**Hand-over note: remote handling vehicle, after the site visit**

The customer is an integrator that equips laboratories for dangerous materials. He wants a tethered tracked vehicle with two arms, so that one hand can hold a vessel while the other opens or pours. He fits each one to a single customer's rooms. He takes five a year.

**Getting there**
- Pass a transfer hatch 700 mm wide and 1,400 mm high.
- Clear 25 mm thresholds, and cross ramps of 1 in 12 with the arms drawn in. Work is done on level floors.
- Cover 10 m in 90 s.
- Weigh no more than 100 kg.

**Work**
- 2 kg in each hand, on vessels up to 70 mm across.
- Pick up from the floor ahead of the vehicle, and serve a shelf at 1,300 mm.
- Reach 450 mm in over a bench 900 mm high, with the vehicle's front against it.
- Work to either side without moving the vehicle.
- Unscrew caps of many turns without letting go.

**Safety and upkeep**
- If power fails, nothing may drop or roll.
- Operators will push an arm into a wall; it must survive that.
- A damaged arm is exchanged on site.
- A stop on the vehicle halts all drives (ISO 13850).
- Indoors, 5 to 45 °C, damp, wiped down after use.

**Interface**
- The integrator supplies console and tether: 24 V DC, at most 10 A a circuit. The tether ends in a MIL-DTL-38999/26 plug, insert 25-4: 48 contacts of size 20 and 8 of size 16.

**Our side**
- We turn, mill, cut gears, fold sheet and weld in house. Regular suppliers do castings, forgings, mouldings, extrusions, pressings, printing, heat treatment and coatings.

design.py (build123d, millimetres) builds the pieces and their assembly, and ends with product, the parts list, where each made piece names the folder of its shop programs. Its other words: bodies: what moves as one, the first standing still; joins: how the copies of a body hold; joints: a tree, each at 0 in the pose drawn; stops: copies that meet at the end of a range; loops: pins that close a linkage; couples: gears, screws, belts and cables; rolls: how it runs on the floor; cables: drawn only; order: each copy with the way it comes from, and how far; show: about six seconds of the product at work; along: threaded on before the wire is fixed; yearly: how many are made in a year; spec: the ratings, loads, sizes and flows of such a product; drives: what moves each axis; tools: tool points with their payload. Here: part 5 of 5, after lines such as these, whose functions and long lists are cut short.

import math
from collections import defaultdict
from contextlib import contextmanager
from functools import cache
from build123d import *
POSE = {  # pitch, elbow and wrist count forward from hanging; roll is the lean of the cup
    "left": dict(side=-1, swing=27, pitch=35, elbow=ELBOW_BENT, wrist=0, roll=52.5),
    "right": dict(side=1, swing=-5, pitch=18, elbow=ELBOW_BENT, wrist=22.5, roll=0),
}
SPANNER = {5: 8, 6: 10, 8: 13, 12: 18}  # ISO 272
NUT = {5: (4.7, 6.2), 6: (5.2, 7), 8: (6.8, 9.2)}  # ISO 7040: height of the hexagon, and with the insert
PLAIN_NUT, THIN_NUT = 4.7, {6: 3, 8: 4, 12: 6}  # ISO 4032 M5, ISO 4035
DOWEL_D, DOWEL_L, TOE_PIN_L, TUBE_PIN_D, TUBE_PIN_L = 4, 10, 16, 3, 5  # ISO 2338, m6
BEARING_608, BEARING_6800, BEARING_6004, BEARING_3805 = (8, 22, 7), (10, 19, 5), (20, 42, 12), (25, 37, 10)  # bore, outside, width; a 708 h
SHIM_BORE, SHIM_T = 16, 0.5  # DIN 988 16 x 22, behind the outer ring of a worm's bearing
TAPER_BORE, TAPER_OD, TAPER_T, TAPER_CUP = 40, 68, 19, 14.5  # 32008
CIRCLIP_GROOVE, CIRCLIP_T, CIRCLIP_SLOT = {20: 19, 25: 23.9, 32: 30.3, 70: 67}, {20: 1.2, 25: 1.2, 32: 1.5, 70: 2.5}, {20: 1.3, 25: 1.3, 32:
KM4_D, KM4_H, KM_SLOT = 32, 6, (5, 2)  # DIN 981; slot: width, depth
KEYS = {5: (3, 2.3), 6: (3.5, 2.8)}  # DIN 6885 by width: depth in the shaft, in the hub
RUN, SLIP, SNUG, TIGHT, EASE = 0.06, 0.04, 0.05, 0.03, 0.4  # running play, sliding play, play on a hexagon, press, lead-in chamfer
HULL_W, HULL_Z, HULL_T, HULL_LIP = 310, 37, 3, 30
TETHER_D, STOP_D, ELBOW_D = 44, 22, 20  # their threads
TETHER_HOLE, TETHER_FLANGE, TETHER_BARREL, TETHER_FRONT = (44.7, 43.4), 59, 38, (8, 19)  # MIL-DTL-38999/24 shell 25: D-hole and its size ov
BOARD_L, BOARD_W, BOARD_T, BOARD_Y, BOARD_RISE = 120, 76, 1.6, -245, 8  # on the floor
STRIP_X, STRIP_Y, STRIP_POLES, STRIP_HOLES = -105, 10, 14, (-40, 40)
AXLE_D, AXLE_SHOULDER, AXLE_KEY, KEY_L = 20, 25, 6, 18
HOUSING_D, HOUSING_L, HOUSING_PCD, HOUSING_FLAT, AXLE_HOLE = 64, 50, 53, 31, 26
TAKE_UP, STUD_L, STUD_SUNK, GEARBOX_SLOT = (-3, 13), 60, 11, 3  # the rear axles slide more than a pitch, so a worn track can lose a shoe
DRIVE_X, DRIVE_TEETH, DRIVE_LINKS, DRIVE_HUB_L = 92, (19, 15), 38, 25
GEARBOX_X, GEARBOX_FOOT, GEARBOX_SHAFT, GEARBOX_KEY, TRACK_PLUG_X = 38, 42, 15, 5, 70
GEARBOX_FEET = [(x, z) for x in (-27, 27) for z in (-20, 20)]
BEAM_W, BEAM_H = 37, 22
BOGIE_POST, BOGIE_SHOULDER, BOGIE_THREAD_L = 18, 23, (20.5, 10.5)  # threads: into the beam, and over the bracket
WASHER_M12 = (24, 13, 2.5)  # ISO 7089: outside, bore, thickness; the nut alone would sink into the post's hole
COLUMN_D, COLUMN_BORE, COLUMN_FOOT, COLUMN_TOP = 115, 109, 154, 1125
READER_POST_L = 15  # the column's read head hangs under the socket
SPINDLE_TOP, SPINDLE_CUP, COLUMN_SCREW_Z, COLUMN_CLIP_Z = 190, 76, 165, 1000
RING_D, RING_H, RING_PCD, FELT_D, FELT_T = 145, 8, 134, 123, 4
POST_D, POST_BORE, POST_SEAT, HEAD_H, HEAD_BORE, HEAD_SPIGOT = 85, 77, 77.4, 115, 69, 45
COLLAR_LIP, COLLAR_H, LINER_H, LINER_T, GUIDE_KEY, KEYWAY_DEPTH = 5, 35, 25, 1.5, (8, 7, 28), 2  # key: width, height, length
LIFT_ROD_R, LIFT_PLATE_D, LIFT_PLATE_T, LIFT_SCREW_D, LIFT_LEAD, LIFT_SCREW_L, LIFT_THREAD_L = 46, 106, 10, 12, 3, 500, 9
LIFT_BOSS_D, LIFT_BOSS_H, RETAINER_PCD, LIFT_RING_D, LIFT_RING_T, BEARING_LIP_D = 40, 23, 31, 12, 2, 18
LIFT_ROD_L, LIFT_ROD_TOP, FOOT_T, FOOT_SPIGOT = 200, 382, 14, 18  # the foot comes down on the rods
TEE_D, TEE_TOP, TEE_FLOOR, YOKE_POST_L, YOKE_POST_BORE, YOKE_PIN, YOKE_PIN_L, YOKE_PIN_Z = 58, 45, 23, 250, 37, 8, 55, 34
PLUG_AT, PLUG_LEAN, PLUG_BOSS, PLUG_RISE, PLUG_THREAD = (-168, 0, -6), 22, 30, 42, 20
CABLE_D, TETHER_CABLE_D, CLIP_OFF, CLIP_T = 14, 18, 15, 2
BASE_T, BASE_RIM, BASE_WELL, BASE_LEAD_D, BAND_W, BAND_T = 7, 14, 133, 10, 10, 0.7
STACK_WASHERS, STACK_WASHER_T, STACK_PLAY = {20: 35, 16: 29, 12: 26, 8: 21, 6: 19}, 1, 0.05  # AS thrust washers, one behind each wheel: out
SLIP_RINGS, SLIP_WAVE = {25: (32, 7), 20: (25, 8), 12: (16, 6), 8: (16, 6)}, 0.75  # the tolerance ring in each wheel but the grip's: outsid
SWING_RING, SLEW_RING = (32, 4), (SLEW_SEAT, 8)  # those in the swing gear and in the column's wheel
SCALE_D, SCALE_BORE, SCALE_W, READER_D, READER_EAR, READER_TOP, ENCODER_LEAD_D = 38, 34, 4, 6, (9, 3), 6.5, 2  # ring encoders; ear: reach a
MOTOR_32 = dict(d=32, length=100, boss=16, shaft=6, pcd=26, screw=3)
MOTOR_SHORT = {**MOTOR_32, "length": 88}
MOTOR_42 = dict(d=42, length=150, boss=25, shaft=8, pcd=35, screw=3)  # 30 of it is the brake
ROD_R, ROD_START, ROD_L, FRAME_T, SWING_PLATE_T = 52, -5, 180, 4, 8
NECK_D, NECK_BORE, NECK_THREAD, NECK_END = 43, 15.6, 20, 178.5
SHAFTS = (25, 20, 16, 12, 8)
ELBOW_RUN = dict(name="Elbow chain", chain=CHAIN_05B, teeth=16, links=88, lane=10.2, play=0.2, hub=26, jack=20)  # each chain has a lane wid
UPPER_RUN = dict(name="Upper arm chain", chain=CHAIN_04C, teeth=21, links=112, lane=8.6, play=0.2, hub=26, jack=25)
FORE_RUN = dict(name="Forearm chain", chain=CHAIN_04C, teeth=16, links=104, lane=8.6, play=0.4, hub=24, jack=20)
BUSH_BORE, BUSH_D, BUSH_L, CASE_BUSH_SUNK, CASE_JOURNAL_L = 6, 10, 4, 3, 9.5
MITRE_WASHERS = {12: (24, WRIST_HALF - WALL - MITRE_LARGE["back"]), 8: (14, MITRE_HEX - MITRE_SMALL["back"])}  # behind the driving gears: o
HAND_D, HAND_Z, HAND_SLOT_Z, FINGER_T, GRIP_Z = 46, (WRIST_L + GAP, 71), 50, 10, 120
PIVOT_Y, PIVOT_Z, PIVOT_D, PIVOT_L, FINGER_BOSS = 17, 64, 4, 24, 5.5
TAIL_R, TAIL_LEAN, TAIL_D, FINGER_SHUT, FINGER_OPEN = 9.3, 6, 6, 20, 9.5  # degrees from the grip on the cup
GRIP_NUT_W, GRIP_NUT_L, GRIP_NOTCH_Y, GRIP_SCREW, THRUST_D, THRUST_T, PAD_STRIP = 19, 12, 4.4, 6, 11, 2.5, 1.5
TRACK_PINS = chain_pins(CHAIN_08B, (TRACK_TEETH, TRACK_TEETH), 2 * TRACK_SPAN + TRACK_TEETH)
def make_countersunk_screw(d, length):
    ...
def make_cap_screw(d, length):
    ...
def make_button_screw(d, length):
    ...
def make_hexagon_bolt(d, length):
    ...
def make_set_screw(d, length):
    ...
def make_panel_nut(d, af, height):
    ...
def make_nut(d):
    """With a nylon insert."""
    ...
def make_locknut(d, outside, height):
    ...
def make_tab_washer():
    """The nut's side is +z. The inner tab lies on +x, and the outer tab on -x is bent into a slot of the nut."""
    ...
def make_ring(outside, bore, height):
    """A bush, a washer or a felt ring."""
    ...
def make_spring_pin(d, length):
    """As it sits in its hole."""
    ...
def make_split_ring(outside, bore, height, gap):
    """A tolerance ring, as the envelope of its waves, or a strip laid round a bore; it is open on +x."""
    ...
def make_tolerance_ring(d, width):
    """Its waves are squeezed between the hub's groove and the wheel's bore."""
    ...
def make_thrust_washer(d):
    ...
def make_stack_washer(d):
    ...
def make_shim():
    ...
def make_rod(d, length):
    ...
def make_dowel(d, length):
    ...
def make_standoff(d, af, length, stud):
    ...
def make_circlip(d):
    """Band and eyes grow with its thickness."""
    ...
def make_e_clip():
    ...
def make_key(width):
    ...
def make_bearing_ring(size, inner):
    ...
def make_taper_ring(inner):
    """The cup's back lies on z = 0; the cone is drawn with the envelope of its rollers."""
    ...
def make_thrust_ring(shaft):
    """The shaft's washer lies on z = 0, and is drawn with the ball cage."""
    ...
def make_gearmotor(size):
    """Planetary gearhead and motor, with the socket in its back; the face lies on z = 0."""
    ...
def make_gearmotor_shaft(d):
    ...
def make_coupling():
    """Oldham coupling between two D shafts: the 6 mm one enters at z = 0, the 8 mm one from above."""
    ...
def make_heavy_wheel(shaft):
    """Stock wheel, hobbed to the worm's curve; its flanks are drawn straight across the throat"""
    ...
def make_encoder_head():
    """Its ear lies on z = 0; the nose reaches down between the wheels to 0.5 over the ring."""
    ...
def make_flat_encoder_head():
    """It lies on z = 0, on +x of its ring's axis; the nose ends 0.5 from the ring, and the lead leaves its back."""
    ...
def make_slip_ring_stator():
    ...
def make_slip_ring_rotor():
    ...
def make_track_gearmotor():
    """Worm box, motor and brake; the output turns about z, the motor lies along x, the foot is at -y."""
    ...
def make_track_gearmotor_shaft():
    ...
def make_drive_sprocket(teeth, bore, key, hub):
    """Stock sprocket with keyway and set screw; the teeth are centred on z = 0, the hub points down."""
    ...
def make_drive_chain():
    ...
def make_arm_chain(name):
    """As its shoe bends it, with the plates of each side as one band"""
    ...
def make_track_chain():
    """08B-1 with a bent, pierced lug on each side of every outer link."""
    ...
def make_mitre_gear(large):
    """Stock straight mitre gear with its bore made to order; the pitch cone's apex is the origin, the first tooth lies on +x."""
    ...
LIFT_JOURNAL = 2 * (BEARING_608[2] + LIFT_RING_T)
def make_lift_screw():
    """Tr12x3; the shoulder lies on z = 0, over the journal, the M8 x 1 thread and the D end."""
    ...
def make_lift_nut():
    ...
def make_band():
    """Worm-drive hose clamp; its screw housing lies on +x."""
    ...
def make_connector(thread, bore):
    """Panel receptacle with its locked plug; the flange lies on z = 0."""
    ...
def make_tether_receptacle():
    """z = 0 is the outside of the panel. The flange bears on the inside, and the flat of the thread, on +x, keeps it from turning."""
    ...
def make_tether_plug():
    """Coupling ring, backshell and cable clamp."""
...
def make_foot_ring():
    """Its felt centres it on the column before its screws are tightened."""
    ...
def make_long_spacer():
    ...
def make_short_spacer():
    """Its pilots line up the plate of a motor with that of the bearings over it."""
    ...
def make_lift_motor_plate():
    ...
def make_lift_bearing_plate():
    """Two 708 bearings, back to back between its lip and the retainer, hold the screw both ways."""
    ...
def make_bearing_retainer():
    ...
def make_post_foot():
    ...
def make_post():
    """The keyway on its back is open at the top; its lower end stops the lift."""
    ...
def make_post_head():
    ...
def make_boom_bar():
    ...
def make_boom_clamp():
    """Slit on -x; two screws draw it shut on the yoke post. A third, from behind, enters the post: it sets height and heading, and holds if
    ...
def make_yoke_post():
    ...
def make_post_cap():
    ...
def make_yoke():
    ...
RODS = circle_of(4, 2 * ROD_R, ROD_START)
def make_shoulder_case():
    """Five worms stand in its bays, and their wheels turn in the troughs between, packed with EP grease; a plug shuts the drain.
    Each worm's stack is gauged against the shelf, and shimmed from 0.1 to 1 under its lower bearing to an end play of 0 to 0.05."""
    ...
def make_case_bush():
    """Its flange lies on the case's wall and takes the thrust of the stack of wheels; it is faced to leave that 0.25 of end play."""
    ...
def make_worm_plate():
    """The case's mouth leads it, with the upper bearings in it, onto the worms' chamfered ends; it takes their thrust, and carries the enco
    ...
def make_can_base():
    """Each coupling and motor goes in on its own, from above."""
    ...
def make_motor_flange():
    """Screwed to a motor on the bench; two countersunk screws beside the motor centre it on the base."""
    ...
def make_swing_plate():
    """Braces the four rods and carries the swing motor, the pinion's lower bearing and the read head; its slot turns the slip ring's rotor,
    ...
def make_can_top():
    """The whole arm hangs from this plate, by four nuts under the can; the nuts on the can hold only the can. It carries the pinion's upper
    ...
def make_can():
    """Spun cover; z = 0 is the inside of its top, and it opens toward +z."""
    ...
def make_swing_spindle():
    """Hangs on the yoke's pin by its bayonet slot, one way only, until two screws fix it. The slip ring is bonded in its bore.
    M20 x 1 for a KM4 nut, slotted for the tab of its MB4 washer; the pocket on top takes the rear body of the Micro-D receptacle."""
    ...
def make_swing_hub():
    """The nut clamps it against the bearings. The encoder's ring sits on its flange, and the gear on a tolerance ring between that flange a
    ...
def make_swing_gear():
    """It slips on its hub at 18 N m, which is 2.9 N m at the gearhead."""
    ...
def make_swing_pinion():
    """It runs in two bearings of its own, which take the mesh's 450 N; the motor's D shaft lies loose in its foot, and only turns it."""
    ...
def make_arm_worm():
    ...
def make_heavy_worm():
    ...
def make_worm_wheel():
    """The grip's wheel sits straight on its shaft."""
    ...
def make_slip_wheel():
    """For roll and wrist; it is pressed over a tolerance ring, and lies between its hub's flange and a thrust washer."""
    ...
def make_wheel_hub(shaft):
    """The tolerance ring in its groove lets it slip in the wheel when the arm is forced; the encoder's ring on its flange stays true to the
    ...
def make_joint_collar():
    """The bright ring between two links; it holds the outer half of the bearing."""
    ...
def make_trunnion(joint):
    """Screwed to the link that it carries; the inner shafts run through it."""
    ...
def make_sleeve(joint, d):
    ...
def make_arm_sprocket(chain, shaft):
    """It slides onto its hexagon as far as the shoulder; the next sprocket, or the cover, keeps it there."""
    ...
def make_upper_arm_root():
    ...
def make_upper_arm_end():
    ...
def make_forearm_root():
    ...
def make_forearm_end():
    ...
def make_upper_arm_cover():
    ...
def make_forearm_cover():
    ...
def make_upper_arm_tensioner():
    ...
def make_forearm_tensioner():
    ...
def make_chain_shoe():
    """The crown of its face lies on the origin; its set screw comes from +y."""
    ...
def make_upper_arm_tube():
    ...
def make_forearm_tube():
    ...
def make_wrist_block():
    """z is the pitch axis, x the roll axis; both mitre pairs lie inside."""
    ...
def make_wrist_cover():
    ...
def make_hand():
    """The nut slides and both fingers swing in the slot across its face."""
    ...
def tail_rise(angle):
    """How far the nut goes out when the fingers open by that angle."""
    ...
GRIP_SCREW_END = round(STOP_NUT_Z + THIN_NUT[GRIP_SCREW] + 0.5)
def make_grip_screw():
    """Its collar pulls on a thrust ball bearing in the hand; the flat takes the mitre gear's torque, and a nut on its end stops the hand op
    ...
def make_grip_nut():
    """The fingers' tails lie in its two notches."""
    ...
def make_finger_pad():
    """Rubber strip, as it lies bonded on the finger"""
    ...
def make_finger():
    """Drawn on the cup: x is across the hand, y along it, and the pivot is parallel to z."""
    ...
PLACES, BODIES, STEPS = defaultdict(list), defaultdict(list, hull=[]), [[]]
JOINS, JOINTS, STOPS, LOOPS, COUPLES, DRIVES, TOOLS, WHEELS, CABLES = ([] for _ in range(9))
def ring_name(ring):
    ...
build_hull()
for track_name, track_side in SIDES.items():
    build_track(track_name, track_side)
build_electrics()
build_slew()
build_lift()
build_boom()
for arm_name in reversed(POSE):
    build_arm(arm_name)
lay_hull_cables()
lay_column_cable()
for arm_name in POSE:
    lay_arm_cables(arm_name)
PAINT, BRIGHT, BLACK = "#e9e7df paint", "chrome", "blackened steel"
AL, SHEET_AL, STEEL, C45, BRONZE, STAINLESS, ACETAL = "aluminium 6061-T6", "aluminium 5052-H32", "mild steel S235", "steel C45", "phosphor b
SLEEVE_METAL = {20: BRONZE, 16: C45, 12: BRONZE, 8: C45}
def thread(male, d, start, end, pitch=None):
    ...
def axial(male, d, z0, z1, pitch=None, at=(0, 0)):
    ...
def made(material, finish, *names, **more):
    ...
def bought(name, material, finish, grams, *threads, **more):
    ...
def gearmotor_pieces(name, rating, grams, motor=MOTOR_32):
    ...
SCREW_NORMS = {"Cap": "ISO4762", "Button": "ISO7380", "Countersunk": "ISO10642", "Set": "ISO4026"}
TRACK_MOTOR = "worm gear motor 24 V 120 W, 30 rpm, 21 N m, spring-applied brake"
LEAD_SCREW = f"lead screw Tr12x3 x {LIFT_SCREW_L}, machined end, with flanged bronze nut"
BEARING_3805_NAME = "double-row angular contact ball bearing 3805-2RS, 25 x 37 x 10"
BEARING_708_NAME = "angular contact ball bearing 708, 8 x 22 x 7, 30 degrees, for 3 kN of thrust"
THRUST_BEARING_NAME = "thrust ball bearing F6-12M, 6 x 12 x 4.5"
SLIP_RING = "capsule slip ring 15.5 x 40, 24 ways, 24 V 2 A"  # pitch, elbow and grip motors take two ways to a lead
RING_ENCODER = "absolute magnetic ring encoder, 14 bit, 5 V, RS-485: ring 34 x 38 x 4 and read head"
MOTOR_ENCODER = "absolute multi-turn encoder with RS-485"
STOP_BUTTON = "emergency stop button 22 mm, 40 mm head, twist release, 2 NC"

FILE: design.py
PIECES = {
    **made(STEEL, PAINT, "Hull tub", "Front plate", "Rear plate", "Cross member", "Hatch", "Column"),
    **made(SHEET_AL, PAINT, "Deck"),
    **made("aluminium 3003-H14", PAINT, "Can"),
    **made("aluminium A356", PAINT, "Yoke"),
    **made(AL, PAINT, "Bogie bracket", "Foot ring", "Shoulder case", "Upper arm root", "Upper arm end", "Upper arm cover", "Upper arm tube",
           "Forearm root", "Forearm end", "Forearm cover", "Forearm tube", "Wrist block", "Wrist cover", "Upper arm tensioner", "Forearm tensioner", "Column collar"),
    **made(AL, "aluminium", "Column socket", "Worm pedestal", "Motor pedestal", "Long spacer", "Short spacer", "Lift motor plate",
           "Lift bearing plate", "Worm plate", "Swing plate", "Can top", "Post cap", "Bogie spacer", "Bearing retainer", "Motor flange"),
    **made(C45, "steel", "Drive axle", "Idler axle", "Roller pin", "Guide key", "Column worm", "Arm worm", "Heavy worm", "Swing hub", "Swing gear", "Swing pinion", "Shoulder trunnion", "Wrist trunnion"),
    **made(AL, "black paint", "Hub cap"),
    **made(C45, PAINT, "Swing spindle"),
    **made(C45, BLACK, "Track sprocket"),
    **made(C45, "steel", *[name for name in PLACES if name.startswith(("Sprocket ", "Wheel hub "))]),
    **made("structural steel S355", BLACK, "Track shoe"),
    **made("rubber NR", "black rubber", "Track pad"),
    **made(ACETAL, "black plastic", "Roller", "Post foot", "Chain shoe"),
    **made(AL, BRIGHT, "Post"),
    **made(STEEL, BRIGHT, "Post head", "Boom bar", "Boom clamp", "Yoke post"),
    **made(STAINLESS, "polished stainless steel", "Joint collar", "Hand", "Finger"),
    **made(BRONZE, "bronze", "Column wheel", "Elbow trunnion", "Roll trunnion", "Worm wheel 16", "Slip wheel", "Case bush"),
    **{name: entry for where, first in (("Shoulder", 1), ("Elbow", 2), ("Wrist", 3)) for d in SHAFTS[first:]
       for name, entry in made(SLEEVE_METAL[d], "steel" if SLEEVE_METAL[d] == C45 else "bronze", f"{where} sleeve {d}").items()},
    **made(AL, "aluminium", "Axle housing", threads=[thread(False, 8, (0, HOUSING_FLAT, -HOUSING_L / 2), (0, BEARING_6004[1] / 2 - 2.5, -HOUSING_L / 2))]),
    **made(AL, PAINT, "Can base", threads=[axial(False, 5, 0, BASE_T, at=at) for at in RODS]),
    **made(AL, "aluminium", "Column spindle", threads=[axial(False, 5, SPINDLE_TOP, SPINDLE_TOP - 10, at=at) for at in LIFT_RODS]),
    **made(AL, PAINT, "Bogie beam", threads=[thread(False, 12, (0, BEAM_H / 2, 0), (0, -BEAM_H / 2, 0))]),
    **made(C45, "zinc steel", "Bogie post", threads=[axial(True, 12, BEAM_TOP - BOGIE_THREAD_L[0], BEAM_TOP - 3.5), axial(True, 12, BRACKET_TOP - 0.5, BRACKET_TOP + BOGIE_THREAD_L[1])]),
    **made(C45, "steel", "Grip screw", threads=[axial(True, GRIP_SCREW, HAND_SLOT_Z, GRIP_SCREW_END)]),
    **made(BRONZE, "bronze", "Grip nut", threads=[axial(False, GRIP_SCREW, -GRIP_NUT_L / 2, GRIP_NUT_L / 2)]),
    **made("FR4", "green", "Relay board"),

    # Every screw and rod in a tapped hole, the thin nuts, and the bogie posts in their beams, go in with medium-strength threadlocker.
    **{name: {"bought": f"{SCREW_NORMS[name.split()[0]]} {name.split()[-1]}", "finish": "zinc steel"} for name in PLACES if name.split()[0] in SCREW_NORMS and "screw" in name},
    **{f"Nut M{d}": {"bought": f"ISO7040 M{d}"} for d in NUT},
    **{f"Bearing {size} {ring} ring": {"bought": f"BEARING {size}"} for size in (608, 6800, 6004) for ring in ("inner", "outer")},
    **{f"Thin nut M{d}": {"bought": f"ISO4035 M{d}" + "x1" * (d == 8)} for d in THIN_NUT},
    "Plain nut M5": {"bought": "ISO4032 M5"},
    "Washer M12": bought("plain washer ISO 7089 M12, 13 x 24 x 2.5", "steel", "zinc steel", 6.3),
    "Tension stud": {"bought": f"ROD M8x{STUD_L}"},
    "Dowel pin": {"bought": f"ISO2338 {DOWEL_D}x{DOWEL_L}"},
    "Toe pin": {"bought": f"ISO2338 {DOWEL_D}x{TOE_PIN_L}"},
    "Tube pin": {"bought": f"ISO2338 {TUBE_PIN_D}x{TUBE_PIN_L}"},
    "Housing bolt": {"bought": "ISO4017 M5x12"},  # a spanner reaches it behind the sprocket
    "Can rod": {"bought": f"ROD M5x{ROD_L}"},
    "Lift rod": {"bought": f"ROD M5x{LIFT_ROD_L}"},
    "E-clip": {"bought": "DIN6799 8"},
    "Yoke pin": bought(f"slotted spring pin ISO 8752 {YOKE_PIN} x {YOKE_PIN_L}, heavy duty", "spring steel", BLACK, 12.3),
    "Finger pin": {"bought": f"ISO2338 {PIVOT_D}x{PIVOT_L}"},
    "Finger pad": bought("NBR rubber strip 10 x 1.5, 60 Shore A, cut from the roll", "rubber NBR", "black rubber", 1),
    "Bearing 708 outer ring": bought(BEARING_708_NAME, "bearing steel 100Cr6", "steel", 8),
    "Bearing 708 inner ring": bought(BEARING_708_NAME, "bearing steel 100Cr6", "steel", 4),
    "Thrust bearing housing washer": bought(THRUST_BEARING_NAME, "bearing steel 100Cr6", "steel", 0.9),

    "Thrust bearing shaft washer": bought(THRUST_BEARING_NAME, "bearing steel 100Cr6", "steel", 1.3),
    **{f"Thrust washer {d}": bought(f"bronze thrust washer {d} x {outside} x {t:g}", BRONZE, "bronze", round(0.0069 * t * (outside**2 - d**2), 1)) for d, (outside, t) in MITRE_WASHERS.items()},
    **{f"Stack washer {d}": bought(f"hardened thrust washer AS {d:02}{outside}, {d} x {outside} x {STACK_WASHER_T}", "bearing steel 100Cr6", "steel", round(0.0062 * (outside**2 - d**2), 1)) for d, outside in STACK_WASHERS.items()},
    "Shim": bought(f"shim ring {SHIM_BORE} x {BEARING_608[1]} x {SHIM_T}, steel, DIN 988, from a set of 0.1 to 1", "steel", "steel", 0.7),
    "Spacer ring": bought(f"hardened bearing spacer 8 x {LIFT_RING_D} x {LIFT_RING_T}", "bearing steel 100Cr6", "steel", 1),
    "Collar liner": bought(f"bronze-filled PTFE guide strip {LINER_H} x {LINER_T}, cut from the roll", "PTFE", "brown plastic", 31, flexible=True),
    **{ring_name((d, width)): bought(f"tolerance ring {d} x {width}, for a groove in the shaft, slips at {slip} N m", "spring steel", "steel", round(0.007 * d * width, 1), flexible=True)
       for (d, width), slip in zip((SWING_RING, SLEW_RING, *SLIP_RINGS.values()), (18, 60, 34, 24, 7))},
    **{f"Worm wheel {d}": bought(f"throated worm wheel, module 1.5, 30 teeth, for a single right-hand worm of 17, aluminium bronze, bored {SLIP_RINGS[d][0]} H7", "aluminium bronze", "bronze", grams)
       for d, grams in ((25, 74), (20, 105))},
    "Encoder ring": bought(RING_ENCODER, "steel", BLACK, 6),
    "Encoder head": bought(RING_ENCODER, "PA6", "black plastic", 3),
    "Flat encoder head": bought("flat read head for the absolute magnetic ring 34 x 38 x 4, 14 bit, 5 V, RS-485", "PA6", "black plastic", 3),
    "Slip ring stator": bought(SLIP_RING, "PA6", "black plastic", 20),
    "Slip ring rotor": bought(SLIP_RING, "PA6", "black plastic", 4),
    "Bearing 3805 outer ring": bought(BEARING_3805_NAME, "bearing steel 100Cr6", "steel", 22),
    "Bearing 3805 inner ring": bought(BEARING_3805_NAME, "bearing steel 100Cr6", "steel", 12),
    "Taper bearing cup": bought("taper roller bearing 32008, 40 x 68 x 19", "bearing steel 100Cr6", "steel", 89),
    "Taper bearing cone": bought("taper roller bearing 32008, 40 x 68 x 19", "bearing steel 100Cr6", "steel", 181),
    "Locknut KM8": bought("locknut KM8, M40 x 1.5, self-locking", "steel", "steel", 85, axial(False, TAPER_BORE, 0, 9, 1.5)),
    "Locknut KM4": bought("locknut KM4, DIN 981, M20 x 1", "steel", "steel", 19, axial(False, NECK_THREAD, 0, KM4_H, 1)),
    "Tab washer MB4": bought("tab washer MB4, DIN 5406, 20 x 36 x 1", "steel", "steel", 3.5),
    **{f"Circlip {d}": bought(f"shaft circlip DIN 471 {d} x {CIRCLIP_T[d]}, groove {groove} x {CIRCLIP_SLOT[d]}", "spring steel", BLACK, grams, flexible=True)
       for (d, groove), grams in zip(CIRCLIP_GROOVE.items(), (1.6, 1.6, 3.5, 22))},
    **{f"Key {w}": bought(f"parallel key DIN6885 A {w} x {w} x {KEY_L}, steel C45", C45, "steel", round(w * w * KEY_L * 0.0073, 1)) for w in KEYS},
    "Cover bush": bought("sintered bronze bush 6 x 10 x 4", "sintered bronze", "bronze", 1.3),  # s7 outside, which gives its press; drawn nominal
    "Felt ring": bought("felt sealing ring 115 x 123 x 4", "felt", "grey felt", 2),  # cut from 5 mm felt, and drawn as the foot ring squeezes it
    "Board standoff": bought("brass board pillar M3 x 8, with 6 mm stud", "brass", "brass", 1.8, axial(True, 3, 0, -6), axial(False, 3, BOARD_RISE, 2)),
    "Reader post": bought(f"brass pillar M3 x {READER_POST_L}, with 6 mm stud", "brass", "brass", 3, axial(True, 3, 0, -6), axial(False, 3, READER_POST_L, READER_POST_L - 10)),
    "Band": bought("worm-drive hose clamp 130-150 mm, band 10 wide, stainless", "stainless steel 304", BRIGHT, 32),
    "Track chain": bought(f"roller chain 08B-1, simplex, {len(TRACK_PINS)} pitches, K1 attachments on both sides of each outer link", "steel", BLACK, 1120),
    "Drive chain": bought(f"roller chain 06B-1, simplex, {DRIVE_LINKS} pitches", "steel", "steel", 148),
    "Elbow chain": bought(f"roller chain 05B-1, simplex, {ELBOW_RUN['links']} pitches, allowable load 1.26 kN", "steel", "steel", 127),
    "Upper arm chain": bought(f"bush chain 04C-1 (ANSI 25), {UPPER_RUN['links']} pitches, allowable load 0.64 kN", "steel", "steel", 100),
    "Forearm chain": bought(f"bush chain 04C-1 (ANSI 25), {FORE_RUN['links']} pitches, allowable load 0.64 kN", "steel", "steel", 92),
    "Drive sprocket 19": bought("stock chain wheel for 06B-1, 19 teeth, finished bore 20 with keyway", C45, "steel", 250, thread(False, 5, (21.5, 0, -15), (12.8, 0, -15))),
    "Drive sprocket 15": bought("stock chain wheel for 06B-1, 15 teeth, finished bore 15 with keyway", C45, "steel", 168, thread(False, 5, (17, 0, -15), (9.8, 0, -15))),
    "Large mitre gear": bought("straight mitre gear, module 1.25, 24 teeth, hexagon bore 10.5 to order, hardened", C45, BLACK, 24),
    "Small mitre gear": bought("straight mitre gear, module 1, 16 teeth, D bore 5 to order, hardened", C45, BLACK, 4),
    "Motor coupling": bought("Oldham coupling 20 mm, D bores 6 and 8, steel hubs and bronze disc, 5 N m, takes 0.5 of offset", "steel", BLACK, 40),
    "Lift screw": bought(LEAD_SCREW, C45, "steel", 360, axial(True, BEARING_608[0], 1 - LIFT_JOURNAL - LIFT_THREAD_L, 1 - LIFT_JOURNAL, 1)),
    "Lift nut": bought(LEAD_SCREW, BRONZE, "bronze", 115),
    "Track gearmotor": bought(TRACK_MOTOR, "aluminium and steel", "dark grey paint", 3700, *[thread(False, 6, (x, -GEARBOX_FOOT, z), (x, 14 - GEARBOX_FOOT, z)) for x, z in GEARBOX_FEET]),
    "Track gearmotor shaft": bought(TRACK_MOTOR, C45, "steel", 115),
    **gearmotor_pieces("Pitch", "30 W, 60 rpm, 3 N m", 330, MOTOR_SHORT),
    **gearmotor_pieces("Arm", "35 W, 100 rpm, 2.2 N m", 330, MOTOR_SHORT),
    **gearmotor_pieces("Roll", "15 W, 200 rpm, 0.5 N m", 280, MOTOR_SHORT),
    **gearmotor_pieces("Grip", f"45 W, 2200 rpm, 0.15 N m, {MOTOR_ENCODER}", 300, MOTOR_SHORT),
    **gearmotor_pieces("Swing", "15 W, 21 rpm, 3 N m, brake", 350, MOTOR_SHORT),
    **gearmotor_pieces("Column", "20 W, 100 rpm, 1.5 N m", 330),
    **gearmotor_pieces("Lift", f"45 W, 420 rpm, 0.8 N m, {MOTOR_ENCODER}, spring-applied brake that holds 0.8 N m at the shaft", 770, MOTOR_42),
    "Tether connector": bought("jam-nut receptacle MIL-DTL-38999/24, insert 25-4, M44 x 1, 48 poles of size 20 (7.5 A) and 8 of size 16 (13 A, to 1.3 mm2)", "aluminium", "zinc steel", 75,
                               axial(True, TETHER_D, -HULL_T, TETHER_FRONT[0], 1), axial(True, TETHER_BARREL, *TETHER_FRONT, 2.54)),
    "Tether plug": bought("straight plug MIL-DTL-38999/26, insert 25-4, with backshell and cable clamp", "aluminium", "zinc steel", 115, axial(False, TETHER_BARREL, TETHER_FRONT[0] + 1, TETHER_FRONT[1], 2.54)),
    "Yoke connector": bought("miniature circular connector M20, 37 poles of size 23, 24 V 5 A, receptacle with locked plug", "brass", BRIGHT, 90, axial(True, PLUG_THREAD, 0, -12, 1.5)),
    "Deck connector": bought("miniature circular connector M20, 37 poles of size 23, 24 V 5 A, receptacle with locked angle plug and cable gland", "brass", BRIGHT, 90, axial(True, ELBOW_D, 0, -11, 1.5)),
    "Arm plug": bought("Micro-D connector MIL-DTL-83513, 21 poles, 24 V 3 A, receptacle with latched side-entry plug", "aluminium", "zinc steel", 7),
    "Stop button": bought(STOP_BUTTON, "PA6", "red plastic", 60, axial(True, STOP_D, 0, -14, 1.5)),
    **{f"Panel nut M{d}": bought(f"panel nut M{d} x {pitch}", "brass", "zinc steel", round(d / 3), axial(False, d, 0, 4, pitch)) for d, pitch in ((TETHER_D, 1), (STOP_D, 1.5), (ELBOW_D, 1.5))},
    "Terminal strip": bought(f"screw terminal strip, {STRIP_POLES} ways, 4 mm2, 32 A", "PA6", "white plastic", 44),
    "Cable bush": bought(f"split NBR cable bush {BASE_LEAD_D} x {BASE_T}, for a lead of {ENCODER_LEAD_D}", "rubber NBR", "black rubber", 0.6),
    "Cable clip": bought("P-clip 14 mm, band 12 wide, rubber-lined steel, M4", "steel", "zinc steel", 8),
    "Cup": bought("plastic cup, 180 ml", "PP", "white plastic", 15, prop=True),
}

if __name__ == "__main__":
    assembly = Compound(children=[
        *[at * make_hull_tub() for at in PLACES["Hull tub"]],  # Hull tub
        *[at * make_cross_member() for at in PLACES["Cross member"]],  # Cross member
        *[at * make_front_plate() for at in PLACES["Front plate"]],  # Front plate
        *[at * make_rear_plate() for at in PLACES["Rear plate"]],  # Rear plate
        *[at * make_axle_housing() for at in PLACES["Axle housing"]],  # Axle housing
        *[at * make_bearing_ring(BEARING_6004, False) for at in PLACES["Bearing 6004 outer ring"]],  # Bearing 6004 outer ring
        *[at * make_bearing_ring(BEARING_6004, True) for at in PLACES["Bearing 6004 inner ring"]],  # Bearing 6004 inner ring
        *[at * make_hexagon_bolt(5, 12) for at in PLACES["Housing bolt"]],  # Housing bolt
        *[at * make_drive_axle() for at in PLACES["Drive axle"]],  # Drive axle
        *[at * make_circlip(20) for at in PLACES["Circlip 20"]],  # Circlip 20
        *[at * make_key(6) for at in PLACES["Key 6"]],  # Key 6
        *[at * make_track_sprocket() for at in PLACES["Track sprocket"]],  # Track sprocket
        *[at * make_hub_cap() for at in PLACES["Hub cap"]],  # Hub cap
        *[at * make_countersunk_screw(8, 16) for at in PLACES["Countersunk screw M8x16"]],  # Countersunk screw M8x16
        *[at * make_drive_sprocket(DRIVE_TEETH[0], AXLE_D, AXLE_KEY, 43) for at in PLACES["Drive sprocket 19"]],  # Drive sprocket 19
        *[at * make_set_screw(5, 8) for at in PLACES["Set screw M5x8"]],  # Set screw M5x8
        *[at * make_idler_axle() for at in PLACES["Idler axle"]],  # Idler axle
        *[at * make_rod(8, STUD_L) for at in PLACES["Tension stud"]],  # Tension stud
        *[at * make_nut(8) for at in PLACES["Nut M8"]],  # Nut M8
        *[at * make_bogie_beam() for at in PLACES["Bogie beam"]],  # Bogie beam
        *[at * make_roller_pin() for at in PLACES["Roller pin"]],  # Roller pin
        *[at * make_roller() for at in PLACES["Roller"]],  # Roller
        *[at * make_e_clip() for at in PLACES["E-clip"]],  # E-clip
        *[at * make_bogie_post() for at in PLACES["Bogie post"]],  # Bogie post
        *[at * make_bogie_bracket() for at in PLACES["Bogie bracket"]],  # Bogie bracket
        *[at * make_bogie_spacer() for at in PLACES["Bogie spacer"]],  # Bogie spacer
        *[at * make_ring(*WASHER_M12) for at in PLACES["Washer M12"]],  # Washer M12
        *[at * make_panel_nut(12, SPANNER[12], THIN_NUT[12]) for at in PLACES["Thin nut M12"]],  # Thin nut M12
        *[at * make_cap_screw(6, 20) for at in PLACES["Cap screw M6x20"]],  # Cap screw M6x20
        *[at * make_nut(6) for at in PLACES["Nut M6"]],  # Nut M6
        *[at * make_track_gearmotor() for at in PLACES["Track gearmotor"]],  # Track gearmotor
        *[at * make_track_gearmotor_shaft() for at in PLACES["Track gearmotor shaft"]],  # Track gearmotor shaft
        *[at * make_key(5) for at in PLACES["Key 5"]],  # Key 5
        *[at * make_drive_sprocket(DRIVE_TEETH[1], GEARBOX_SHAFT, GEARBOX_KEY, 34) for at in PLACES["Drive sprocket 15"]],  # Drive sprocket 15
        *[at * make_cap_screw(6, 12) for at in PLACES["Cap screw M6x12"]],  # Cap screw M6x12
        *[at * make_drive_chain() for at in PLACES["Drive chain"]],  # Drive chain
        *[at * make_track_chain() for at in PLACES["Track chain"]],  # Track chain
        *[at * make_track_shoe() for at in PLACES["Track shoe"]],  # Track shoe
        *[at * make_track_pad() for at in PLACES["Track pad"]],  # Track pad
        *[at * make_button_screw(4, 5) for at in PLACES["Button screw M4x5"]],  # Button screw M4x5
        *[at * make_standoff(3, 5.5, BOARD_RISE, 6) for at in PLACES["Board standoff"]],  # Board standoff
        *[at * make_relay_board() for at in PLACES["Relay board"]],  # Relay board
        *[at * make_button_screw(3, 5) for at in PLACES["Button screw M3x5"]],  # Button screw M3x5
        *[at * make_terminal_strip() for at in PLACES["Terminal strip"]],  # Terminal strip
        *[at * make_cap_screw(3, 16) for at in PLACES["Cap screw M3x16"]],  # Cap screw M3x16
        *[at * make_tether_receptacle() for at in PLACES["Tether connector"]],  # Tether connector
        *[at * make_panel_nut(44, 51, 4) for at in PLACES["Panel nut M44"]],  # Panel nut M44
        *[at * make_tether_plug() for at in PLACES["Tether plug"]],  # Tether plug
        *[at * make_stop_button() for at in PLACES["Stop button"]],  # Stop button
        *[at * make_panel_nut(22, 26, 4) for at in PLACES["Panel nut M22"]],  # Panel nut M22
        *[at * make_column_socket() for at in PLACES["Column socket"]],  # Column socket
        *[at * make_taper_ring(False) for at in PLACES["Taper bearing cup"]],  # Taper bearing cup
        *[at * make_cap_screw(6, 16) for at in PLACES["Cap screw M6x16"]],  # Cap screw M6x16
        *[at * make_column_spindle() for at in PLACES["Column spindle"]],  # Column spindle
        *[at * make_column_wheel() for at in PLACES["Column wheel"]],  # Column wheel
        *[at * make_tolerance_ring(*SLEW_RING) for at in PLACES["Tolerance ring 70"]],  # Tolerance ring 70
        *[at * make_circlip(70) for at in PLACES["Circlip 70"]],  # Circlip 70
        *[at * make_taper_ring(True) for at in PLACES["Taper bearing cone"]],  # Taper bearing cone
        *[at * make_locknut(TAPER_BORE, 58, 9) for at in PLACES["Locknut KM8"]],  # Locknut KM8
        *[at * make_standoff(3, 5.5, READER_POST_L, 6) for at in PLACES["Reader post"]],  # Reader post
        *[at * make_flat_encoder_head() for at in PLACES["Flat encoder head"]],  # Flat encoder head
        *[at * make_hatch() for at in PLACES["Hatch"]],  # Hatch
        *[at * make_column_worm() for at in PLACES["Column worm"]],  # Column worm
        *[at * make_bearing_ring(BEARING_608, False) for at in PLACES["Bearing 608 outer ring"]],  # Bearing 608 outer ring
        *[at * make_bearing_ring(BEARING_608, True) for at in PLACES["Bearing 608 inner ring"]],  # Bearing 608 inner ring
        *[at * make_worm_pedestal() for at in PLACES["Worm pedestal"]],  # Worm pedestal
        *[at * make_shim() for at in PLACES["Shim"]],  # Shim
        *[at * make_dowel(DOWEL_D, TOE_PIN_L) for at in PLACES["Toe pin"]],  # Toe pin
        *[at * make_motor_pedestal() for at in PLACES["Motor pedestal"]],  # Motor pedestal
        *[at * make_gearmotor(32) for at in PLACES["Column gearmotor"]],  # Column gearmotor
        *[at * make_gearmotor_shaft(MOTOR_32["shaft"]) for at in PLACES["Column gearmotor shaft"]],  # Column gearmotor shaft
        *[at * make_gearmotor("short") for at in PLACES["Arm gearmotor"]],  # Arm gearmotor
        *[at * make_gearmotor_shaft(MOTOR_32["shaft"]) for at in PLACES["Arm gearmotor shaft"]],  # Arm gearmotor shaft
        *[at * make_countersunk_screw(3, 16) for at in PLACES["Countersunk screw M3x16"]],  # Countersunk screw M3x16
        *[at * make_coupling() for at in PLACES["Motor coupling"]],  # Motor coupling
        *[at * make_cap_screw(4, 45) for at in PLACES["Cap screw M4x45"]],  # Cap screw M4x45
        *[at * make_rod(5, LIFT_ROD_L) for at in PLACES["Lift rod"]],  # Lift rod
        *[at * make_long_spacer() for at in PLACES["Long spacer"]],  # Long spacer
        *[at * make_lift_motor_plate() for at in PLACES["Lift motor plate"]],  # Lift motor plate
        *[at * make_gearmotor(42) for at in PLACES["Lift gearmotor"]],  # Lift gearmotor
        *[at * make_gearmotor_shaft(MOTOR_42["shaft"]) for at in PLACES["Lift gearmotor shaft"]],  # Lift gearmotor shaft
        *[at * make_countersunk_screw(3, 10) for at in PLACES["Countersunk screw M3x10"]],  # Countersunk screw M3x10
        *[at * make_short_spacer() for at in PLACES["Short spacer"]],  # Short spacer
        *[at * make_lift_bearing_plate() for at in PLACES["Lift bearing plate"]],  # Lift bearing plate
        *[at * make_bearing_ring(BEARING_608, False) for at in PLACES["Bearing 708 outer ring"]],  # Bearing 708 outer ring
        *[at * make_bearing_ring(BEARING_608, True) for at in PLACES["Bearing 708 inner ring"]],  # Bearing 708 inner ring
        *[at * make_bearing_retainer() for at in PLACES["Bearing retainer"]],  # Bearing retainer
        *[at * make_ring(LIFT_RING_D, BEARING_608[0], LIFT_RING_T) for at in PLACES["Spacer ring"]],  # Spacer ring
        *[at * make_panel_nut(8, SPANNER[8], THIN_NUT[8]) for at in PLACES["Thin nut M8"]],  # Thin nut M8
        *[at * make_nut(5) for at in PLACES["Nut M5"]],  # Nut M5
        *[at * make_lift_screw() for at in PLACES["Lift screw"]],  # Lift screw
        *[at * make_lift_nut() for at in PLACES["Lift nut"]],  # Lift nut
        *[at * make_post_foot() for at in PLACES["Post foot"]],  # Post foot
        *[at * make_cap_screw(4, 16) for at in PLACES["Cap screw M4x16"]],  # Cap screw M4x16
        *[at * make_post() for at in PLACES["Post"]],  # Post
        *[at * make_column() for at in PLACES["Column"]],  # Column
        *[at * make_button_screw(6, 16) for at in PLACES["Button screw M6x16"]],  # Button screw M6x16
        *[at * make_deck() for at in PLACES["Deck"]],  # Deck
        *[at * make_deck_connector() for at in PLACES["Deck connector"]],  # Deck connector
        *[at * make_panel_nut(20, 24, 4) for at in PLACES["Panel nut M20"]],  # Panel nut M20
        *[at * make_ring(FELT_D, COLUMN_D, FELT_T) for at in PLACES["Felt ring"]],  # Felt ring
        *[at * make_foot_ring() for at in PLACES["Foot ring"]],  # Foot ring
        *[at * make_cap_screw(4, 8) for at in PLACES["Cap screw M4x8"]],  # Cap screw M4x8
        *[at * make_countersunk_screw(4, 8) for at in PLACES["Countersunk screw M4x8"]],  # Countersunk screw M4x8
        *[at * make_cable_clip() for at in PLACES["Cable clip"]],  # Cable clip
        *[at * make_column_collar() for at in PLACES["Column collar"]],  # Column collar
        *[at * make_split_ring(LINER_D, POST_D, LINER_H, GUIDE_KEY[0] + 1) for at in PLACES["Collar liner"]],  # Collar liner
        *[at * make_button_screw(4, 10) for at in PLACES["Button screw M4x10"]],  # Button screw M4x10
        *[at * make_guide_key() for at in PLACES["Guide key"]],  # Guide key
        *[at * make_button_screw(4, 16) for at in PLACES["Button screw M4x16"]],  # Button screw M4x16
        *[at * make_post_head() for at in PLACES["Post head"]],  # Post head
        *[at * make_boom_bar() for at in PLACES["Boom bar"]],  # Boom bar
        *[at * make_boom_clamp() for at in PLACES["Boom clamp"]],  # Boom clamp
        *[at * make_yoke() for at in PLACES["Yoke"]],  # Yoke
        *[at * make_yoke_post() for at in PLACES["Yoke post"]],  # Yoke post
        *[at * make_spring_pin(YOKE_PIN, YOKE_PIN_L) for at in PLACES["Yoke pin"]],  # Yoke pin
        *[at * make_post_cap() for at in PLACES["Post cap"]],  # Post cap
        *[at * make_connector(PLUG_THREAD, CABLE_D + 0.4) for at in PLACES["Yoke connector"]],  # Yoke connector
        *[at * make_dowel(DOWEL_D, DOWEL_L) for at in PLACES["Dowel pin"]],  # Dowel pin
        *[at * make_cap_screw(8, 30) for at in PLACES["Cap screw M8x30"]],  # Cap screw M8x30
        *[at * make_cap_screw(6, 25) for at in PLACES["Cap screw M6x25"]],  # Cap screw M6x25
        *[at * make_shoulder_case() for at in PLACES["Shoulder case"]],  # Shoulder case
        *[at * make_button_screw(6, 6) for at in PLACES["Button screw M6x6"]],  # Button screw M6x6
        *[at * make_case_bush() for at in PLACES["Case bush"]],  # Case bush
        *[at * make_bearing_ring(BEARING_3805, False) for at in PLACES["Bearing 3805 outer ring"]],  # Bearing 3805 outer ring
        *[at * make_bearing_ring(BEARING_3805, True) for at in PLACES["Bearing 3805 inner ring"]],  # Bearing 3805 inner ring
        *[at * make_joint_collar() for at in PLACES["Joint collar"]],  # Joint collar
        *[at * make_countersunk_screw(3, 12) for at in PLACES["Countersunk screw M3x12"]],  # Countersunk screw M3x12
        *[at * make_trunnion("shoulder") for at in PLACES["Shoulder trunnion"]],  # Shoulder trunnion
        *[at * make_circlip(25) for at in PLACES["Circlip 25"]],  # Circlip 25
        *[at * make_upper_arm_root() for at in PLACES["Upper arm root"]],  # Upper arm root
        *[at * make_countersunk_screw(3, 8) for at in PLACES["Countersunk screw M3x8"]],  # Countersunk screw M3x8
        *[at * make_wheel_hub(25) for at in PLACES["Wheel hub 25"]],  # Wheel hub 25
        *[at * make_wheel_hub(20) for at in PLACES["Wheel hub 20"]],  # Wheel hub 20
        *[at * make_wheel_hub(12) for at in PLACES["Wheel hub 12"]],  # Wheel hub 12
        *[at * make_wheel_hub(8) for at in PLACES["Wheel hub 8"]],  # Wheel hub 8
        *[at * make_tolerance_ring(*SLIP_RINGS[25]) for at in PLACES["Tolerance ring 32"]],  # Tolerance ring 32
        *[at * make_tolerance_ring(*SLIP_RINGS[20]) for at in PLACES["Tolerance ring 25"]],  # Tolerance ring 25
        *[at * make_tolerance_ring(*SLIP_RINGS[12]) for at in PLACES["Tolerance ring 16"]],  # Tolerance ring 16
        *[at * make_ring(SCALE_D, SCALE_BORE, SCALE_W) for at in PLACES["Encoder ring"]],  # Encoder ring
        *[at * make_stack_washer(20) for at in PLACES["Stack washer 20"]],  # Stack washer 20
        *[at * make_stack_washer(16) for at in PLACES["Stack washer 16"]],  # Stack washer 16
        *[at * make_stack_washer(12) for at in PLACES["Stack washer 12"]],  # Stack washer 12
        *[at * make_stack_washer(8) for at in PLACES["Stack washer 8"]],  # Stack washer 8
        *[at * make_stack_washer(6) for at in PLACES["Stack washer 6"]],  # Stack washer 6
        *[at * make_heavy_wheel(25) for at in PLACES["Worm wheel 25"]],  # Worm wheel 25
        *[at * make_sleeve("shoulder", 20) for at in PLACES["Shoulder sleeve 20"]],  # Shoulder sleeve 20
        *[at * make_heavy_wheel(20) for at in PLACES["Worm wheel 20"]],  # Worm wheel 20
        *[at * make_arm_sprocket("Elbow chain", 20) for at in PLACES["Sprocket 16 on 20"]],  # Sprocket 16 on 20
        *[at * make_sleeve("shoulder", 16) for at in PLACES["Shoulder sleeve 16"]],  # Shoulder sleeve 16
        *[at * make_worm_wheel() for at in PLACES["Worm wheel 16"]],  # Worm wheel 16
        *[at * make_arm_sprocket("Upper arm chain", 16) for at in PLACES["Sprocket 21 on 16"]],  # Sprocket 21 on 16
        *[at * make_sleeve("shoulder", 12) for at in PLACES["Shoulder sleeve 12"]],  # Shoulder sleeve 12
        *[at * make_slip_wheel() for at in PLACES["Slip wheel"]],  # Slip wheel
        *[at * make_arm_sprocket("Upper arm chain", 12) for at in PLACES["Sprocket 21 on 12"]],  # Sprocket 21 on 12
        *[at * make_sleeve("shoulder", 8) for at in PLACES["Shoulder sleeve 8"]],  # Shoulder sleeve 8
        *[at * make_arm_sprocket("Upper arm chain", 8) for at in PLACES["Sprocket 21 on 8"]],  # Sprocket 21 on 8
        *[at * make_heavy_worm() for at in PLACES["Heavy worm"]],  # Heavy worm
        *[at * make_arm_worm() for at in PLACES["Arm worm"]],  # Arm worm
        *[at * make_can_base() for at in PLACES["Can base"]],  # Can base
        *[at * make_split_ring(BASE_LEAD_D + 2 * TIGHT, ENCODER_LEAD_D + 0.2, BASE_T, 0.2) for at in PLACES["Cable bush"]],  # Cable bush
        *[at * make_gearmotor("short") for at in PLACES["Pitch gearmotor"]],  # Pitch gearmotor
        *[at * make_gearmotor_shaft(MOTOR_32["shaft"]) for at in PLACES["Pitch gearmotor shaft"]],  # Pitch gearmotor shaft
        *[at * make_gearmotor("short") for at in PLACES["Grip gearmotor"]],  # Grip gearmotor
        *[at * make_gearmotor_shaft(MOTOR_32["shaft"]) for at in PLACES["Grip gearmotor shaft"]],  # Grip gearmotor shaft
        *[at * make_gearmotor("short") for at in PLACES["Roll gearmotor"]],  # Roll gearmotor
        *[at * make_gearmotor_shaft(MOTOR_32["shaft"]) for at in PLACES["Roll gearmotor shaft"]],  # Roll gearmotor shaft
        *[at * make_motor_flange() for at in PLACES["Motor flange"]],  # Motor flange
        *[at * make_encoder_head() for at in PLACES["Encoder head"]],  # Encoder head
        *[at * make_cap_screw(3, 8) for at in PLACES["Cap screw M3x8"]],  # Cap screw M3x8
        *[at * make_worm_plate() for at in PLACES["Worm plate"]],  # Worm plate
        *[at * make_countersunk_screw(5, 20) for at in PLACES["Countersunk screw M5x20"]],  # Countersunk screw M5x20
        *[at * make_countersunk_screw(4, 16) for at in PLACES["Countersunk screw M4x16"]],  # Countersunk screw M4x16
        *[at * make_rod(5, ROD_L) for at in PLACES["Can rod"]],  # Can rod
        *[at * make_swing_plate() for at in PLACES["Swing plate"]],  # Swing plate
        *[at * make_gearmotor("short") for at in PLACES["Swing gearmotor"]],  # Swing gearmotor
        *[at * make_gearmotor_shaft(MOTOR_32["shaft"]) for at in PLACES["Swing gearmotor shaft"]],  # Swing gearmotor shaft
        *[at * make_swing_pinion() for at in PLACES["Swing pinion"]],  # Swing pinion
        *[at * make_cap_screw(3, 12) for at in PLACES["Cap screw M3x12"]],  # Cap screw M3x12
        *[at * make_bearing_ring(BEARING_6800, False) for at in PLACES["Bearing 6800 outer ring"]],  # Bearing 6800 outer ring
        *[at * make_bearing_ring(BEARING_6800, True) for at in PLACES["Bearing 6800 inner ring"]],  # Bearing 6800 inner ring
        *[at * make_can_top() for at in PLACES["Can top"]],  # Can top
        *[at * make_swing_spindle() for at in PLACES["Swing spindle"]],  # Swing spindle
        *[at * make_swing_gear() for at in PLACES["Swing gear"]],  # Swing gear
        *[at * make_swing_hub() for at in PLACES["Swing hub"]],  # Swing hub
        *[at * make_tolerance_ring(*SWING_RING) for at in PLACES["Tolerance ring 32x4"]],  # Tolerance ring 32x4
        *[at * make_circlip(32) for at in PLACES["Circlip 32"]],  # Circlip 32
        *[at * make_tab_washer() for at in PLACES["Tab washer MB4"]],  # Tab washer MB4
        *[at * make_locknut(NECK_THREAD, KM4_D, KM4_H) for at in PLACES["Locknut KM4"]],  # Locknut KM4
        *[at * make_slip_ring_stator() for at in PLACES["Slip ring stator"]],  # Slip ring stator
        *[at * make_slip_ring_rotor() for at in PLACES["Slip ring rotor"]],  # Slip ring rotor
        *[at * make_arm_plug() for at in PLACES["Arm plug"]],  # Arm plug
        *[at * make_cap_screw(2, 6) for at in PLACES["Cap screw M2x6"]],  # Cap screw M2x6
        *[at * make_panel_nut(5, SPANNER[5], PLAIN_NUT) for at in PLACES["Plain nut M5"]],  # Plain nut M5
        *[at * make_can() for at in PLACES["Can"]],  # Can
        *[at * make_band() for at in PLACES["Band"]],  # Band
        *[at * make_upper_arm_tube() for at in PLACES["Upper arm tube"]],  # Upper arm tube
        *[at * make_upper_arm_end() for at in PLACES["Upper arm end"]],  # Upper arm end
        *[at * make_dowel(TUBE_PIN_D, TUBE_PIN_L) for at in PLACES["Tube pin"]],  # Tube pin
        *[at * make_trunnion("elbow") for at in PLACES["Elbow trunnion"]],  # Elbow trunnion
        *[at * make_forearm_root() for at in PLACES["Forearm root"]],  # Forearm root
        *[at * make_arm_chain("Elbow chain") for at in PLACES["Elbow chain"]],  # Elbow chain
        *[at * make_arm_chain("Upper arm chain") for at in PLACES["Upper arm chain"]],  # Upper arm chain
        *[at * make_chain_shoe() for at in PLACES["Chain shoe"]],  # Chain shoe
        *[at * make_upper_arm_tensioner() for at in PLACES["Upper arm tensioner"]],  # Upper arm tensioner
        *[at * make_set_screw(4, UPPER_RUN["jack"]) for at in PLACES["Set screw M4x25"]],  # Set screw M4x25
        *[at * make_set_screw(4, FORE_RUN["jack"]) for at in PLACES["Set screw M4x20"]],  # Set screw M4x20
        *[at * make_sleeve("elbow", 16) for at in PLACES["Elbow sleeve 16"]],  # Elbow sleeve 16
        *[at * make_arm_sprocket("Forearm chain", 16) for at in PLACES["Sprocket 16 on 16"]],  # Sprocket 16 on 16
        *[at * make_sleeve("elbow", 12) for at in PLACES["Elbow sleeve 12"]],  # Elbow sleeve 12
        *[at * make_arm_sprocket("Forearm chain", 12) for at in PLACES["Sprocket 16 on 12"]],  # Sprocket 16 on 12

        *[at * make_sleeve("elbow", 8) for at in PLACES["Elbow sleeve 8"]],  # Elbow sleeve 8
        *[at * make_arm_sprocket("Forearm chain", 8) for at in PLACES["Sprocket 16 on 8"]],  # Sprocket 16 on 8
        *[at * make_forearm_tube() for at in PLACES["Forearm tube"]],  # Forearm tube
        *[at * make_forearm_end() for at in PLACES["Forearm end"]],  # Forearm end
        *[at * make_trunnion("wrist") for at in PLACES["Wrist trunnion"]],  # Wrist trunnion
        *[at * make_wrist_block() for at in PLACES["Wrist block"]],  # Wrist block
        *[at * make_arm_chain("Forearm chain") for at in PLACES["Forearm chain"]],  # Forearm chain
        *[at * make_forearm_tensioner() for at in PLACES["Forearm tensioner"]],  # Forearm tensioner
        *[at * make_thrust_washer(12) for at in PLACES["Thrust washer 12"]],  # Thrust washer 12
        *[at * make_thrust_washer(8) for at in PLACES["Thrust washer 8"]],  # Thrust washer 8
        *[at * make_sleeve("wrist", 12) for at in PLACES["Wrist sleeve 12"]],  # Wrist sleeve 12
        *[at * make_mitre_gear(True) for at in PLACES["Large mitre gear"]],  # Large mitre gear
        *[at * make_sleeve("wrist", 8) for at in PLACES["Wrist sleeve 8"]],  # Wrist sleeve 8
        *[at * make_mitre_gear(False) for at in PLACES["Small mitre gear"]],  # Small mitre gear
        *[at * make_upper_arm_cover() for at in PLACES["Upper arm cover"]],  # Upper arm cover
        *[at * make_ring(BUSH_D, BUSH_BORE, BUSH_L) for at in PLACES["Cover bush"]],  # Cover bush
        *[at * make_forearm_cover() for at in PLACES["Forearm cover"]],  # Forearm cover
        *[at * make_trunnion("roll") for at in PLACES["Roll trunnion"]],  # Roll trunnion
        *[at * make_grip_screw() for at in PLACES["Grip screw"]],  # Grip screw
        *[at * make_wrist_cover() for at in PLACES["Wrist cover"]],  # Wrist cover
        *[at * make_thrust_ring(False) for at in PLACES["Thrust bearing housing washer"]],  # Thrust bearing housing washer
        *[at * make_thrust_ring(True) for at in PLACES["Thrust bearing shaft washer"]],  # Thrust bearing shaft washer
        *[at * make_hand() for at in PLACES["Hand"]],  # Hand
        *[at * make_cap_screw(3, 35) for at in PLACES["Cap screw M3x35"]],  # Cap screw M3x35
        *[at * make_grip_nut() for at in PLACES["Grip nut"]],  # Grip nut
        *[at * make_panel_nut(6, SPANNER[6], THIN_NUT[6]) for at in PLACES["Thin nut M6"]],  # Thin nut M6
        *[at * make_finger() for at in PLACES["Finger"]],  # Finger
        *[at * make_finger_pad() for at in PLACES["Finger pad"]],  # Finger pad
        *[at * make_dowel(PIVOT_D, PIVOT_L) for at in PLACES["Finger pin"]],  # Finger pin
        *[at * make_countersunk_screw(5, 12) for at in PLACES["Countersunk screw M5x12"]],  # Countersunk screw M5x12
        *[at * make_cup() for at in PLACES["Cup"]],  # Cup
    ])

# With 2 kg in each hand at full reach the tracks hold 3.4 times the tipping moment ahead, and 1.5 times with the column turned aside:
# there it must stand on level ground, and the console keeps its tracks still and the hands within 450 of their sides.
product = {
    "name": "Tracked dual-arm mobile manipulator",
    "yearly": 5,
    "pieces": PIECES,
    "bodies": dict(BODIES),
    "joins": JOINS,
    "joints": JOINTS,
    "stops": STOPS,
    "loops": LOOPS,
    "couples": COUPLES,
    "rolls": {"along": [0, -1, 0], "wheels": WHEELS},
    "drives": DRIVES,
    "tools": TOOLS,
    "cables": CABLES,
    "order": STEPS[0],
    "show": [
        {"move": {"left roll": -45}, "seconds": 1},
        {"move": {"left roll": POSE["left"]["roll"], "left swing": -25, "right swing": 20}, "seconds": 1},
        {"move": {"lift": 240, "left pitch": 30, "left elbow": -10, "left wrist": -20, "right pitch": 35, "right elbow": -10, "right wrist": -28}, "seconds": 1.5},
        {"move": {"column": 20, "roll": 250}, "seconds": 1.5},
        {"move": {"left grip": tail_rise(FINGER_OPEN), "right grip": tail_rise(FINGER_OPEN)}, "seconds": 0.8},
    ],
    "spec": {"grams": 78000, "volts": 24},
}
